Our laboratories fill pipettes from an open trough on the bench, one liquid at a time. We want our own 50 ml reagent reservoir, sold non-sterile in bags of ten. It is a cheap consumable and cost matters most.

1. Volume: 500,000 a year.
2. It holds 50 ml with at least 5 mm between the liquid and the brim.
3. It serves single pipettes and rows of 8 or 12 tips at 9 mm pitch. The outer tips of a 12-row are 99 mm apart; allow at least 5 mm beyond each.
4. When the liquid is down to 1 mm at its deepest point, no more than 1 ml remains.
5. Tips pressed onto the bottom with 10 N do no damage, and the bottom does not touch the bench.
6. A hand pressing down with 10 N anywhere on the rim does not tip it, full or empty.
7. It can be carried full with a 5 N grip anywhere on its long sides. A hard 50 N squeeze there must not crack or crease it.
8. Outside size is at most 155 x 55 x 30 mm, and empty mass at most 18 g.
9. Ten stack no higher than 220 mm. Each lifts off with under 3 N, and none bears on the liquid-contact surface of the next.
10. It withstands 121 °C steam for 20 minutes, empty and unstacked, and handling at -20 °C.
11. It withstands water, mild detergent, 70% ethanol and dilute bleach. The surface that touches the liquid is smooth, with rounded corners, and free of glue and metal.
12. It is white, so that tinted liquids show.

---

## What the liquid and the hand ask for

The liquid is a small load: 50 g x 9.8 m/s² = 0.5 N. Hands and tips decide the structure: 10 N down on the bottom, 10 N down on the rim, and 50 N across the long sides.

The tip row sets the length. A 12-row spans 99 mm, and 5 mm beyond each outer tip makes 109 mm of straight, level bottom the minimum. The residue limit sets the shape of the bottom, and the 50 ml with freeboard sets the section above it.

## A bottom that gives up its last millilitre

| Choice | Option | Result |
|---|---|---|
| Bottom | Flat, 31 mm wide | 31 x 125 x 1 mm leaves 3.9 ml; fails the 1 ml limit |
| Bottom | Plain V from rim to valley | Mouth 38.2 mm, depth 22 mm: about 54 ml to the brim, so under 1 mm of freeboard at 50 ml |
| Bottom | **Steep sides over a shallow V** | About 84 ml to the brim, 0.4 ml left at 1 mm |
| Stand | Single-wall trough on feet under the creases | Feet 31 mm apart; tips when the rim is pressed |
| Stand | **Trough hung inside a flared skirt** | Stands 48 mm wide under a 43 mm rim |

The plain V can meet the freeboard, but at this length it grows to about 55 mm wide and 30 mm high. That uses the whole permitted section for a residue that is already low enough.

I break the section at a crease 31 mm wide and 16.5 mm below the rim. Above it the sides lean about 12° from upright and hold most of the volume. Below it two panels fall at about 20° to a level valley. The last 11 ml or so gathers there.

The valley and all other inside corners of the trough are rounded to R2. The rounding leaves the lowest point 3.1 mm above the bench. The straight valley is about 122 mm long, some 11 mm beyond each outer tip. It has no pockets, so a row can enter anywhere along it.

## Standing wider than the rim

On feet under the creases, a press on the rim acts about 4 mm outside the support. With an empty mass near 15 g, about 0.15 N x 15.5 / 4.4 = 0.5 N would tip it.

So the wall folds over at the rim and comes down as a skirt, flaring 5° to a base of 140 x 48 mm. The rim then lies inside the standing edge all round, and a downward press cannot tip the part. The liquid's weight passes up the trough walls, over the rim and through the ribs described below, and down the skirt.

The rim is 2.4 mm wide: two 0.8 mm walls that part downward, with a gap of about 1 mm between them just under the fold. It is hollow, so the wall stays 0.8 mm through the fold. The rim's edges are rounded to R1.1 outside and R0.3 inside.

A band at the foot, 7.5 mm high, stands out by 0.3 mm. Inside, that step is a ramp 1.5 mm high. A square step there would neck the wall to 0.5 mm.

## Six ribs that brace and also stack

A bare skirt hangs from the rim like a plate. Under 50 N at mid-height, with about 50 mm of its length working, the stress is 50 x 12 / (50 x 0.8² / 6) = 110 MPa. Polypropylene yields at 30 to 35 MPa.

Three ribs a side, 55 mm apart, tie the skirt to the trough. Their feet are 6.5 mm above the bench. At that height they run past the crease and meet the sloping floor panel, which takes the push largely along its plane. Ribs ending above the crease would allow a lower stack, but would push on the thin side wall alone.

The feet also land on the rim of the reservoir below. The stacking pitch is 25 - 6.5 = 18.5 mm, so ten stand 25 + 9 x 18.5 = 192 mm high. Play between the skirts is 18.5 x tan 5° - 0.5 = 1.1 mm a side, so the tapers do not wedge.

## One material, one shot

Polystyrene softens below 121 °C. Polycarbonate survives steam but costs more. Polypropylene takes the steam and the listed cleaning liquids, and it is cheap.

Thermoforming could draw the trough, but not the tight fold back into a deep skirt, nor the ribs. At 500,000 a year a steel injection mould is justified, and one piece needs no joint or seal.

| Item | Material | Process |
|---|---|---|
| Reservoir, 1 off | Medical PP, about 2% white masterbatch | Injection moulding, then drilling off the sprue |
| Bags and cartons | Polyethylene, board | Bought |

The mould pulls straight and parts at the standing edge. The polished cavity forms the skirt's outside and the wetted trough. The core forms the underside and carries the sprue and the stripper, which keeps gate and ejector marks off the wetted face.

This sets the shape:

- **Draft:** 5° on the skirt, 6° on the trough ends and 0.5° on each rib face. The ribs are 0.6 mm thick at the foot and about 0.9 mm at the top.
- **Flow:** from the middle to an end, over the rim and down is about 112 mm, or 140 wall thicknesses. The floor is 1.0 mm thick to lead the melt outward.
- **Gate:** a 3 mm pad under the middle of the valley, 1.7 mm above the bench. A 2 mm drill takes off the sprue; its point goes 0.6 mm deep and leaves 0.8 mm under the liquid.

## From mould to bag

1. Mould, strip off and drill away the sprue.
2. Cool flat and unloaded, so that the standing edge stays level.
3. Inspect for short shots, flash and warp; leak-test samples.
4. Stack in tens and bag.

## Check against the brief

The model that follows still lacks the closer ribs called for under the weak spots; it can't be released without them.

| Need | Verdict |
|---|---|
| 1. 500,000 a year, cheap | Process suits the volume; not costed |
| 2. 50 ml, 5 mm freeboard | Met: about 7 mm |
| 3. Tip rows | Met: about 11 mm beyond each outer tip |
| 4. 1 ml residue | Met: about 0.4 ml |
| 5. 10 N from tips | To be tested; estimated sag 0.3 mm, with 1.7 mm clear under the pad |
| 6. Press on the rim | Met for tipping: rim half-width 21.5 mm, base 24 mm |
| 7. 5 N grip | To be tested; estimated 1.9 mm of give between ribs |
| 7. 50 N squeeze | Missed between ribs; to be tested over a rib |
| 8. Size and mass | Met: 140 x 48 x 25 mm; about 16.5 cm³ x 0.905 g/cm³ = 15 g |
| 9. Stack height and lift | Met: 192 mm; 0.15 N, the part's own weight |
| 9. No bearing on wetted faces | Met: the ribs bear on the rim; at full end play an end can just touch the wall below, but above the liquid |
| 10. Steam and cold | Steam to be tested for warp; -20 °C to be tested, as PP turns brittle in the cold |
| 11. Cleaning, wetted surface | Met for the liquids, rounded corners and no glue or metal; smoothness not shown: ribs up to 0.9 mm thick on a 0.8 mm wall can leave sink marks in the trough, and must be thinned unless trial mouldings come out smooth |
| 12. White | Met |

Weak spots, of which I accept all but the first:

- **Hard squeeze:** over the middle rib I estimate 24 MPa, with a peak near yield at its root. Between ribs the skirt bends in until it meets the trough. More ribs must go in, close enough that 50 N between two of them leaves no crease; their pitch has still to be worked out and squeeze-tested, and each is another deep slot in the core.
- **Stack pushed endways:** the trough ends have 18.5 x tan 6° - 0.8 = 1.1 mm of clearance, the same as the play. At full play an end can just touch the trough wall below, though the ribs still carry the weight. Even the gate pad reaches only 25 - 18.5 - 1.7 = 4.8 mm below that brim, and the liquid stays at least 5 mm below it, so only a splash or a tilt wets the place.
- **Carrying:** 7 mm of freeboard over half the length, 64 mm, allows only about 6° of lengthwise tilt before 50 ml spills.
- **Tool:** the steel between trough and skirt is only about 1 mm thick at its tip.
- **Gate:** drilling off the sprue is an extra step. A hot tip would save it, for a dearer tool.
- **Washing:** the underside holds water if the part is dried upside down.

design.py (build123d, millimetres) builds the pieces and their assembly, and ends with product, the parts list, where each made piece names the folder of its shop programs. Its other words: bodies: what moves as one, the first standing still; order: each copy with the way it comes from, and how far; carries: the load of its use; yearly: how many are made in a year; spec: the ratings, loads, sizes and flows of such a product.

FILE: design.py
"""50 ml reagent reservoir: one white PP moulding, a V trough that hangs from the rim of a flared skirt."""
from math import radians, tan

from build123d import *


WALL = 0.8  # also through the fold of the rim
FLOOR = 1.0  # leads the melt from the gate to the ends
ROOT_R = 0.3  # inside the fold and along the ribs

# Rim, where the trough folds over into the skirt
RIM_L, RIM_W, HEIGHT = 135, 43, 25
RIM = 2.4  # its width: two walls and a gap of about 1 for the mould's core

# Skirt and its base band
SKIRT_DRAFT, CORNER_R = 5, 4
BAND_H, BAND_STEP, BAND_R = 7.5, 0.3, 0.15
LEAD_IN = 1.5  # inside, the step is a ramp this high, on which the rim of the reservoir below can't perch

# Trough: 84 ml to the brim; its level valley takes a row of 12 tips at the standard pitch 9
NOMINAL_ML = 50
DEPTH = 22  # to the point of the V
CREASE_W, CREASE_Z = 31, 8.5  # where the side walls meet the floor panels
END_DRAFT, BLEND_R = 6, 2

# Three ribs a side land on the rim of the reservoir below, and lead a pinch from the skirt into the floor panels
OVERLAP = 6.5  # of two stacked reservoirs
RIB_PITCH, RIB_T, RIB_DRAFT = 55, 0.6, 0.5  # thickness at the foot

# Gate pad under the middle of the valley; a drill's point takes the sprue off it, well clear of the bench
PAD_D, PAD_Z, PAD_DRAFT = 3, 1.7, 10
TRIM_D, TRIM_POINT = 2, 118

MOUTH_L, MOUTH_W = RIM_L - 2 * RIM, RIM_W - 2 * RIM
VALLEY_Z, RIB_H = HEIGHT - DEPTH, HEIGHT - OVERLAP
FLARE = HEIGHT * tan(radians(SKIRT_DRAFT))
BASE_L, BASE_W = RIM_L + 2 * (FLARE + BAND_STEP), RIM_W + 2 * (FLARE + BAND_STEP)
HANGING = dict(rotation=180, align=(Align.CENTER, Align.MIN))  # a trapezoid with its long side up
UP = (Align.CENTER, Align.CENTER, Align.MIN)


def skirt_body(grow, top):
    """The flared block from the bench up to top, grow outside the skirt's face."""
    with BuildPart() as body:
        with BuildSketch():
            Rectangle(RIM_L + 2 * (FLARE + grow), RIM_W + 2 * (FLARE + grow))
        extrude(amount=top, taper=SKIRT_DRAFT)
        fillet(body.edges().group_by(Axis.Z)[1], CORNER_R + grow)
    return body.part


def trough_room():
    """What the liquid can fill, up to the brim."""
    with BuildPart() as room:
        with BuildSketch(Plane.YZ):
            Polygon((0, VALLEY_Z), (CREASE_W / 2, CREASE_Z), (MOUTH_W / 2, HEIGHT), (0, HEIGHT), align=None)
            mirror(about=Plane.YZ)
        extrude(amount=RIM_L / 2, both=True)
        with BuildSketch(Plane.XZ), Locations((0, HEIGHT)):
            Trapezoid(MOUTH_L, HEIGHT, 90 - END_DRAFT, **HANGING)
        extrude(amount=RIM_W / 2, both=True, mode=Mode.INTERSECT)
        fillet(room.edges().filter_by_position(Axis.Z, 0, HEIGHT - RIM), BLEND_R)
    return room.part


def rib_plates():
    """Three drafted plates across the width."""
    with BuildPart() as plates:
        with BuildSketch(Plane.XZ), Locations((0, HEIGHT)), GridLocations(RIB_PITCH, 0, 3, 1):
            Trapezoid(RIB_T + 2 * RIB_H * tan(radians(RIB_DRAFT)), RIB_H, 90 - RIB_DRAFT, **HANGING)
        extrude(amount=BASE_W / 2, both=True)
    return plates.part


def underside_room():
    """The hollow between skirt and trough, from the bench up into the rim."""
    with BuildPart() as room:
        add(skirt_body(BAND_STEP - WALL, BAND_H))
        top = room.faces().sort_by(Axis.Z)[-1]
        chamfer(top.edges(), BAND_STEP, LEAD_IN, reference=top)
        add(skirt_body(-WALL, HEIGHT - WALL))
        with Locations((0, 0, WALL - FLOOR)):
            add(offset(trough_room(), WALL, mode=Mode.PRIVATE), mode=Mode.SUBTRACT)
        add(rib_plates(), mode=Mode.SUBTRACT)
        roots = room.edges(Select.NEW).filter_by(lambda edge: edge.bounding_box().size.Z > 0.01)
        fillet(roots + room.edges().group_by(Axis.Z)[-1], ROOT_R)
        # Gate pad
        with BuildSketch(Plane.XY.offset(PAD_Z)):
            Circle(PAD_D / 2)
        extrude(amount=VALLEY_Z - PAD_Z, taper=-PAD_DRAFT, mode=Mode.SUBTRACT)
    return room.part


def make_reservoir(trimmed=True):
    with BuildPart() as reservoir:
        add(skirt_body(BAND_STEP, BAND_H))
        add(skirt_body(0, HEIGHT))
        fillet(reservoir.faces().filter_by(Plane.XY).sort_by(Axis.Z)[1].edges(), BAND_R)
        add(trough_room(), mode=Mode.SUBTRACT)
        fillet(reservoir.faces().sort_by(Axis.Z)[-1].edges(), ROOT_R + WALL)
        add(underside_room(), mode=Mode.SUBTRACT)
        if trimmed:
            with Locations((0, 0, PAD_Z)):
                Cone(TRIM_D / 2, 0, TRIM_D / 2 / tan(radians(TRIM_POINT / 2)), align=UP, mode=Mode.SUBTRACT)
    return reservoir.part


if __name__ == "__main__":
    reservoir = make_reservoir()
    assembly = Compound(children=[
        Location((0, 0, 0)) * reservoir,  # Reservoir-1
    ])

EMPTY_G = 15
EMPTY_N, FULL_N = (round(grams * 0.0098, 2) for grams in (EMPTY_G, EMPTY_G + NOMINAL_ML))
PINCH = [0, -RIM_W / 2 - FLARE / 2, HEIGHT / 2]  # middle of the long wall
VALLEY = [0, 0, VALLEY_Z]


def by_hand(act, mate, by, curve):
    """An act in which the reservoir itself is held by its long walls."""
    return {"act": act, "mate": mate, "from": curve[0][0], "to": curve[-1][0], "grip": "Reservoir-1", "at": PINCH,
            "by": by, "curve": curve, "source": "worked"}


product = {
    "name": "50 ml reagent reservoir",
    "yearly": 500000,
    # The grade carries about 2% of white masterbatch
    "pieces": {"Reservoir": {"folder": "reservoir", "material": "PP medical", "finish": "white plastic"}},
    "bodies": {"reservoir": ["Reservoir-1"]},
    "order": [{"put": ["Reservoir-1"]}],
    "carries": [{"on": ["Reservoir-1"], "newtons": round(FULL_N - EMPTY_N, 2)}],  # its 50 ml in use; it is sold empty
    "spec": {
        "size": [round(BASE_L, 1), round(BASE_W, 1), HEIGHT],
        "grams": EMPTY_G,
        "mates": [["Reservoir-1", "pitch 9"]],  # 8 or 12 tips, anywhere along one undivided valley
        "wetted": ["Reservoir-1"],
        "meets": ["water", "ethanol", "bleach", "autoclave"],
        "range_c": [-20, 121],
        "loads": [{"on": "Reservoir-1", "newtons": 10, "way": [0, 0, -1], "at": VALLEY},  # tips that touch down
                  {"on": "Reservoir-1", "newtons": 50, "way": [0, 1, 0], "at": PINCH}],  # a hard pinch
        "acts": [
            by_hand("lift off the stack", "reagent reservoir", ["weight"],
                    [[0, 0], [0.5, EMPTY_N], [OVERLAP, EMPTY_N]]),
            by_hand("set down", "bench", ["weight"], [[50, -EMPTY_N], [0.5, -EMPTY_N], [0, 0]]),
            {"act": "dip tips", "mate": "12 pipette tips at pitch 9", "from": 0, "to": DEPTH, "at": VALLEY,
             "hold": "Reservoir-1", "by": ["the valley stops the tips"],
             "curve": [[0, 0], [DEPTH - 0.1, 0], [DEPTH, 7]], "source": "worked"},  # the hand holds the pipette
            by_hand("lift", "bench", ["weight", "50 ml of liquid"], [[0, 0], [0.5, FULL_N], [50, FULL_N]]),
            by_hand("pour out", "waste beaker", ["weight of the liquid"],
                    [[0, 0], [10, 10], [30, 5], [60, 1], [90, 0]]),  # degrees over one end, N mm
            by_hand("stack", "reagent reservoir", ["weight"], [[OVERLAP, -EMPTY_N], [0.5, -EMPTY_N], [0, 0]]),
        ],
    },
}
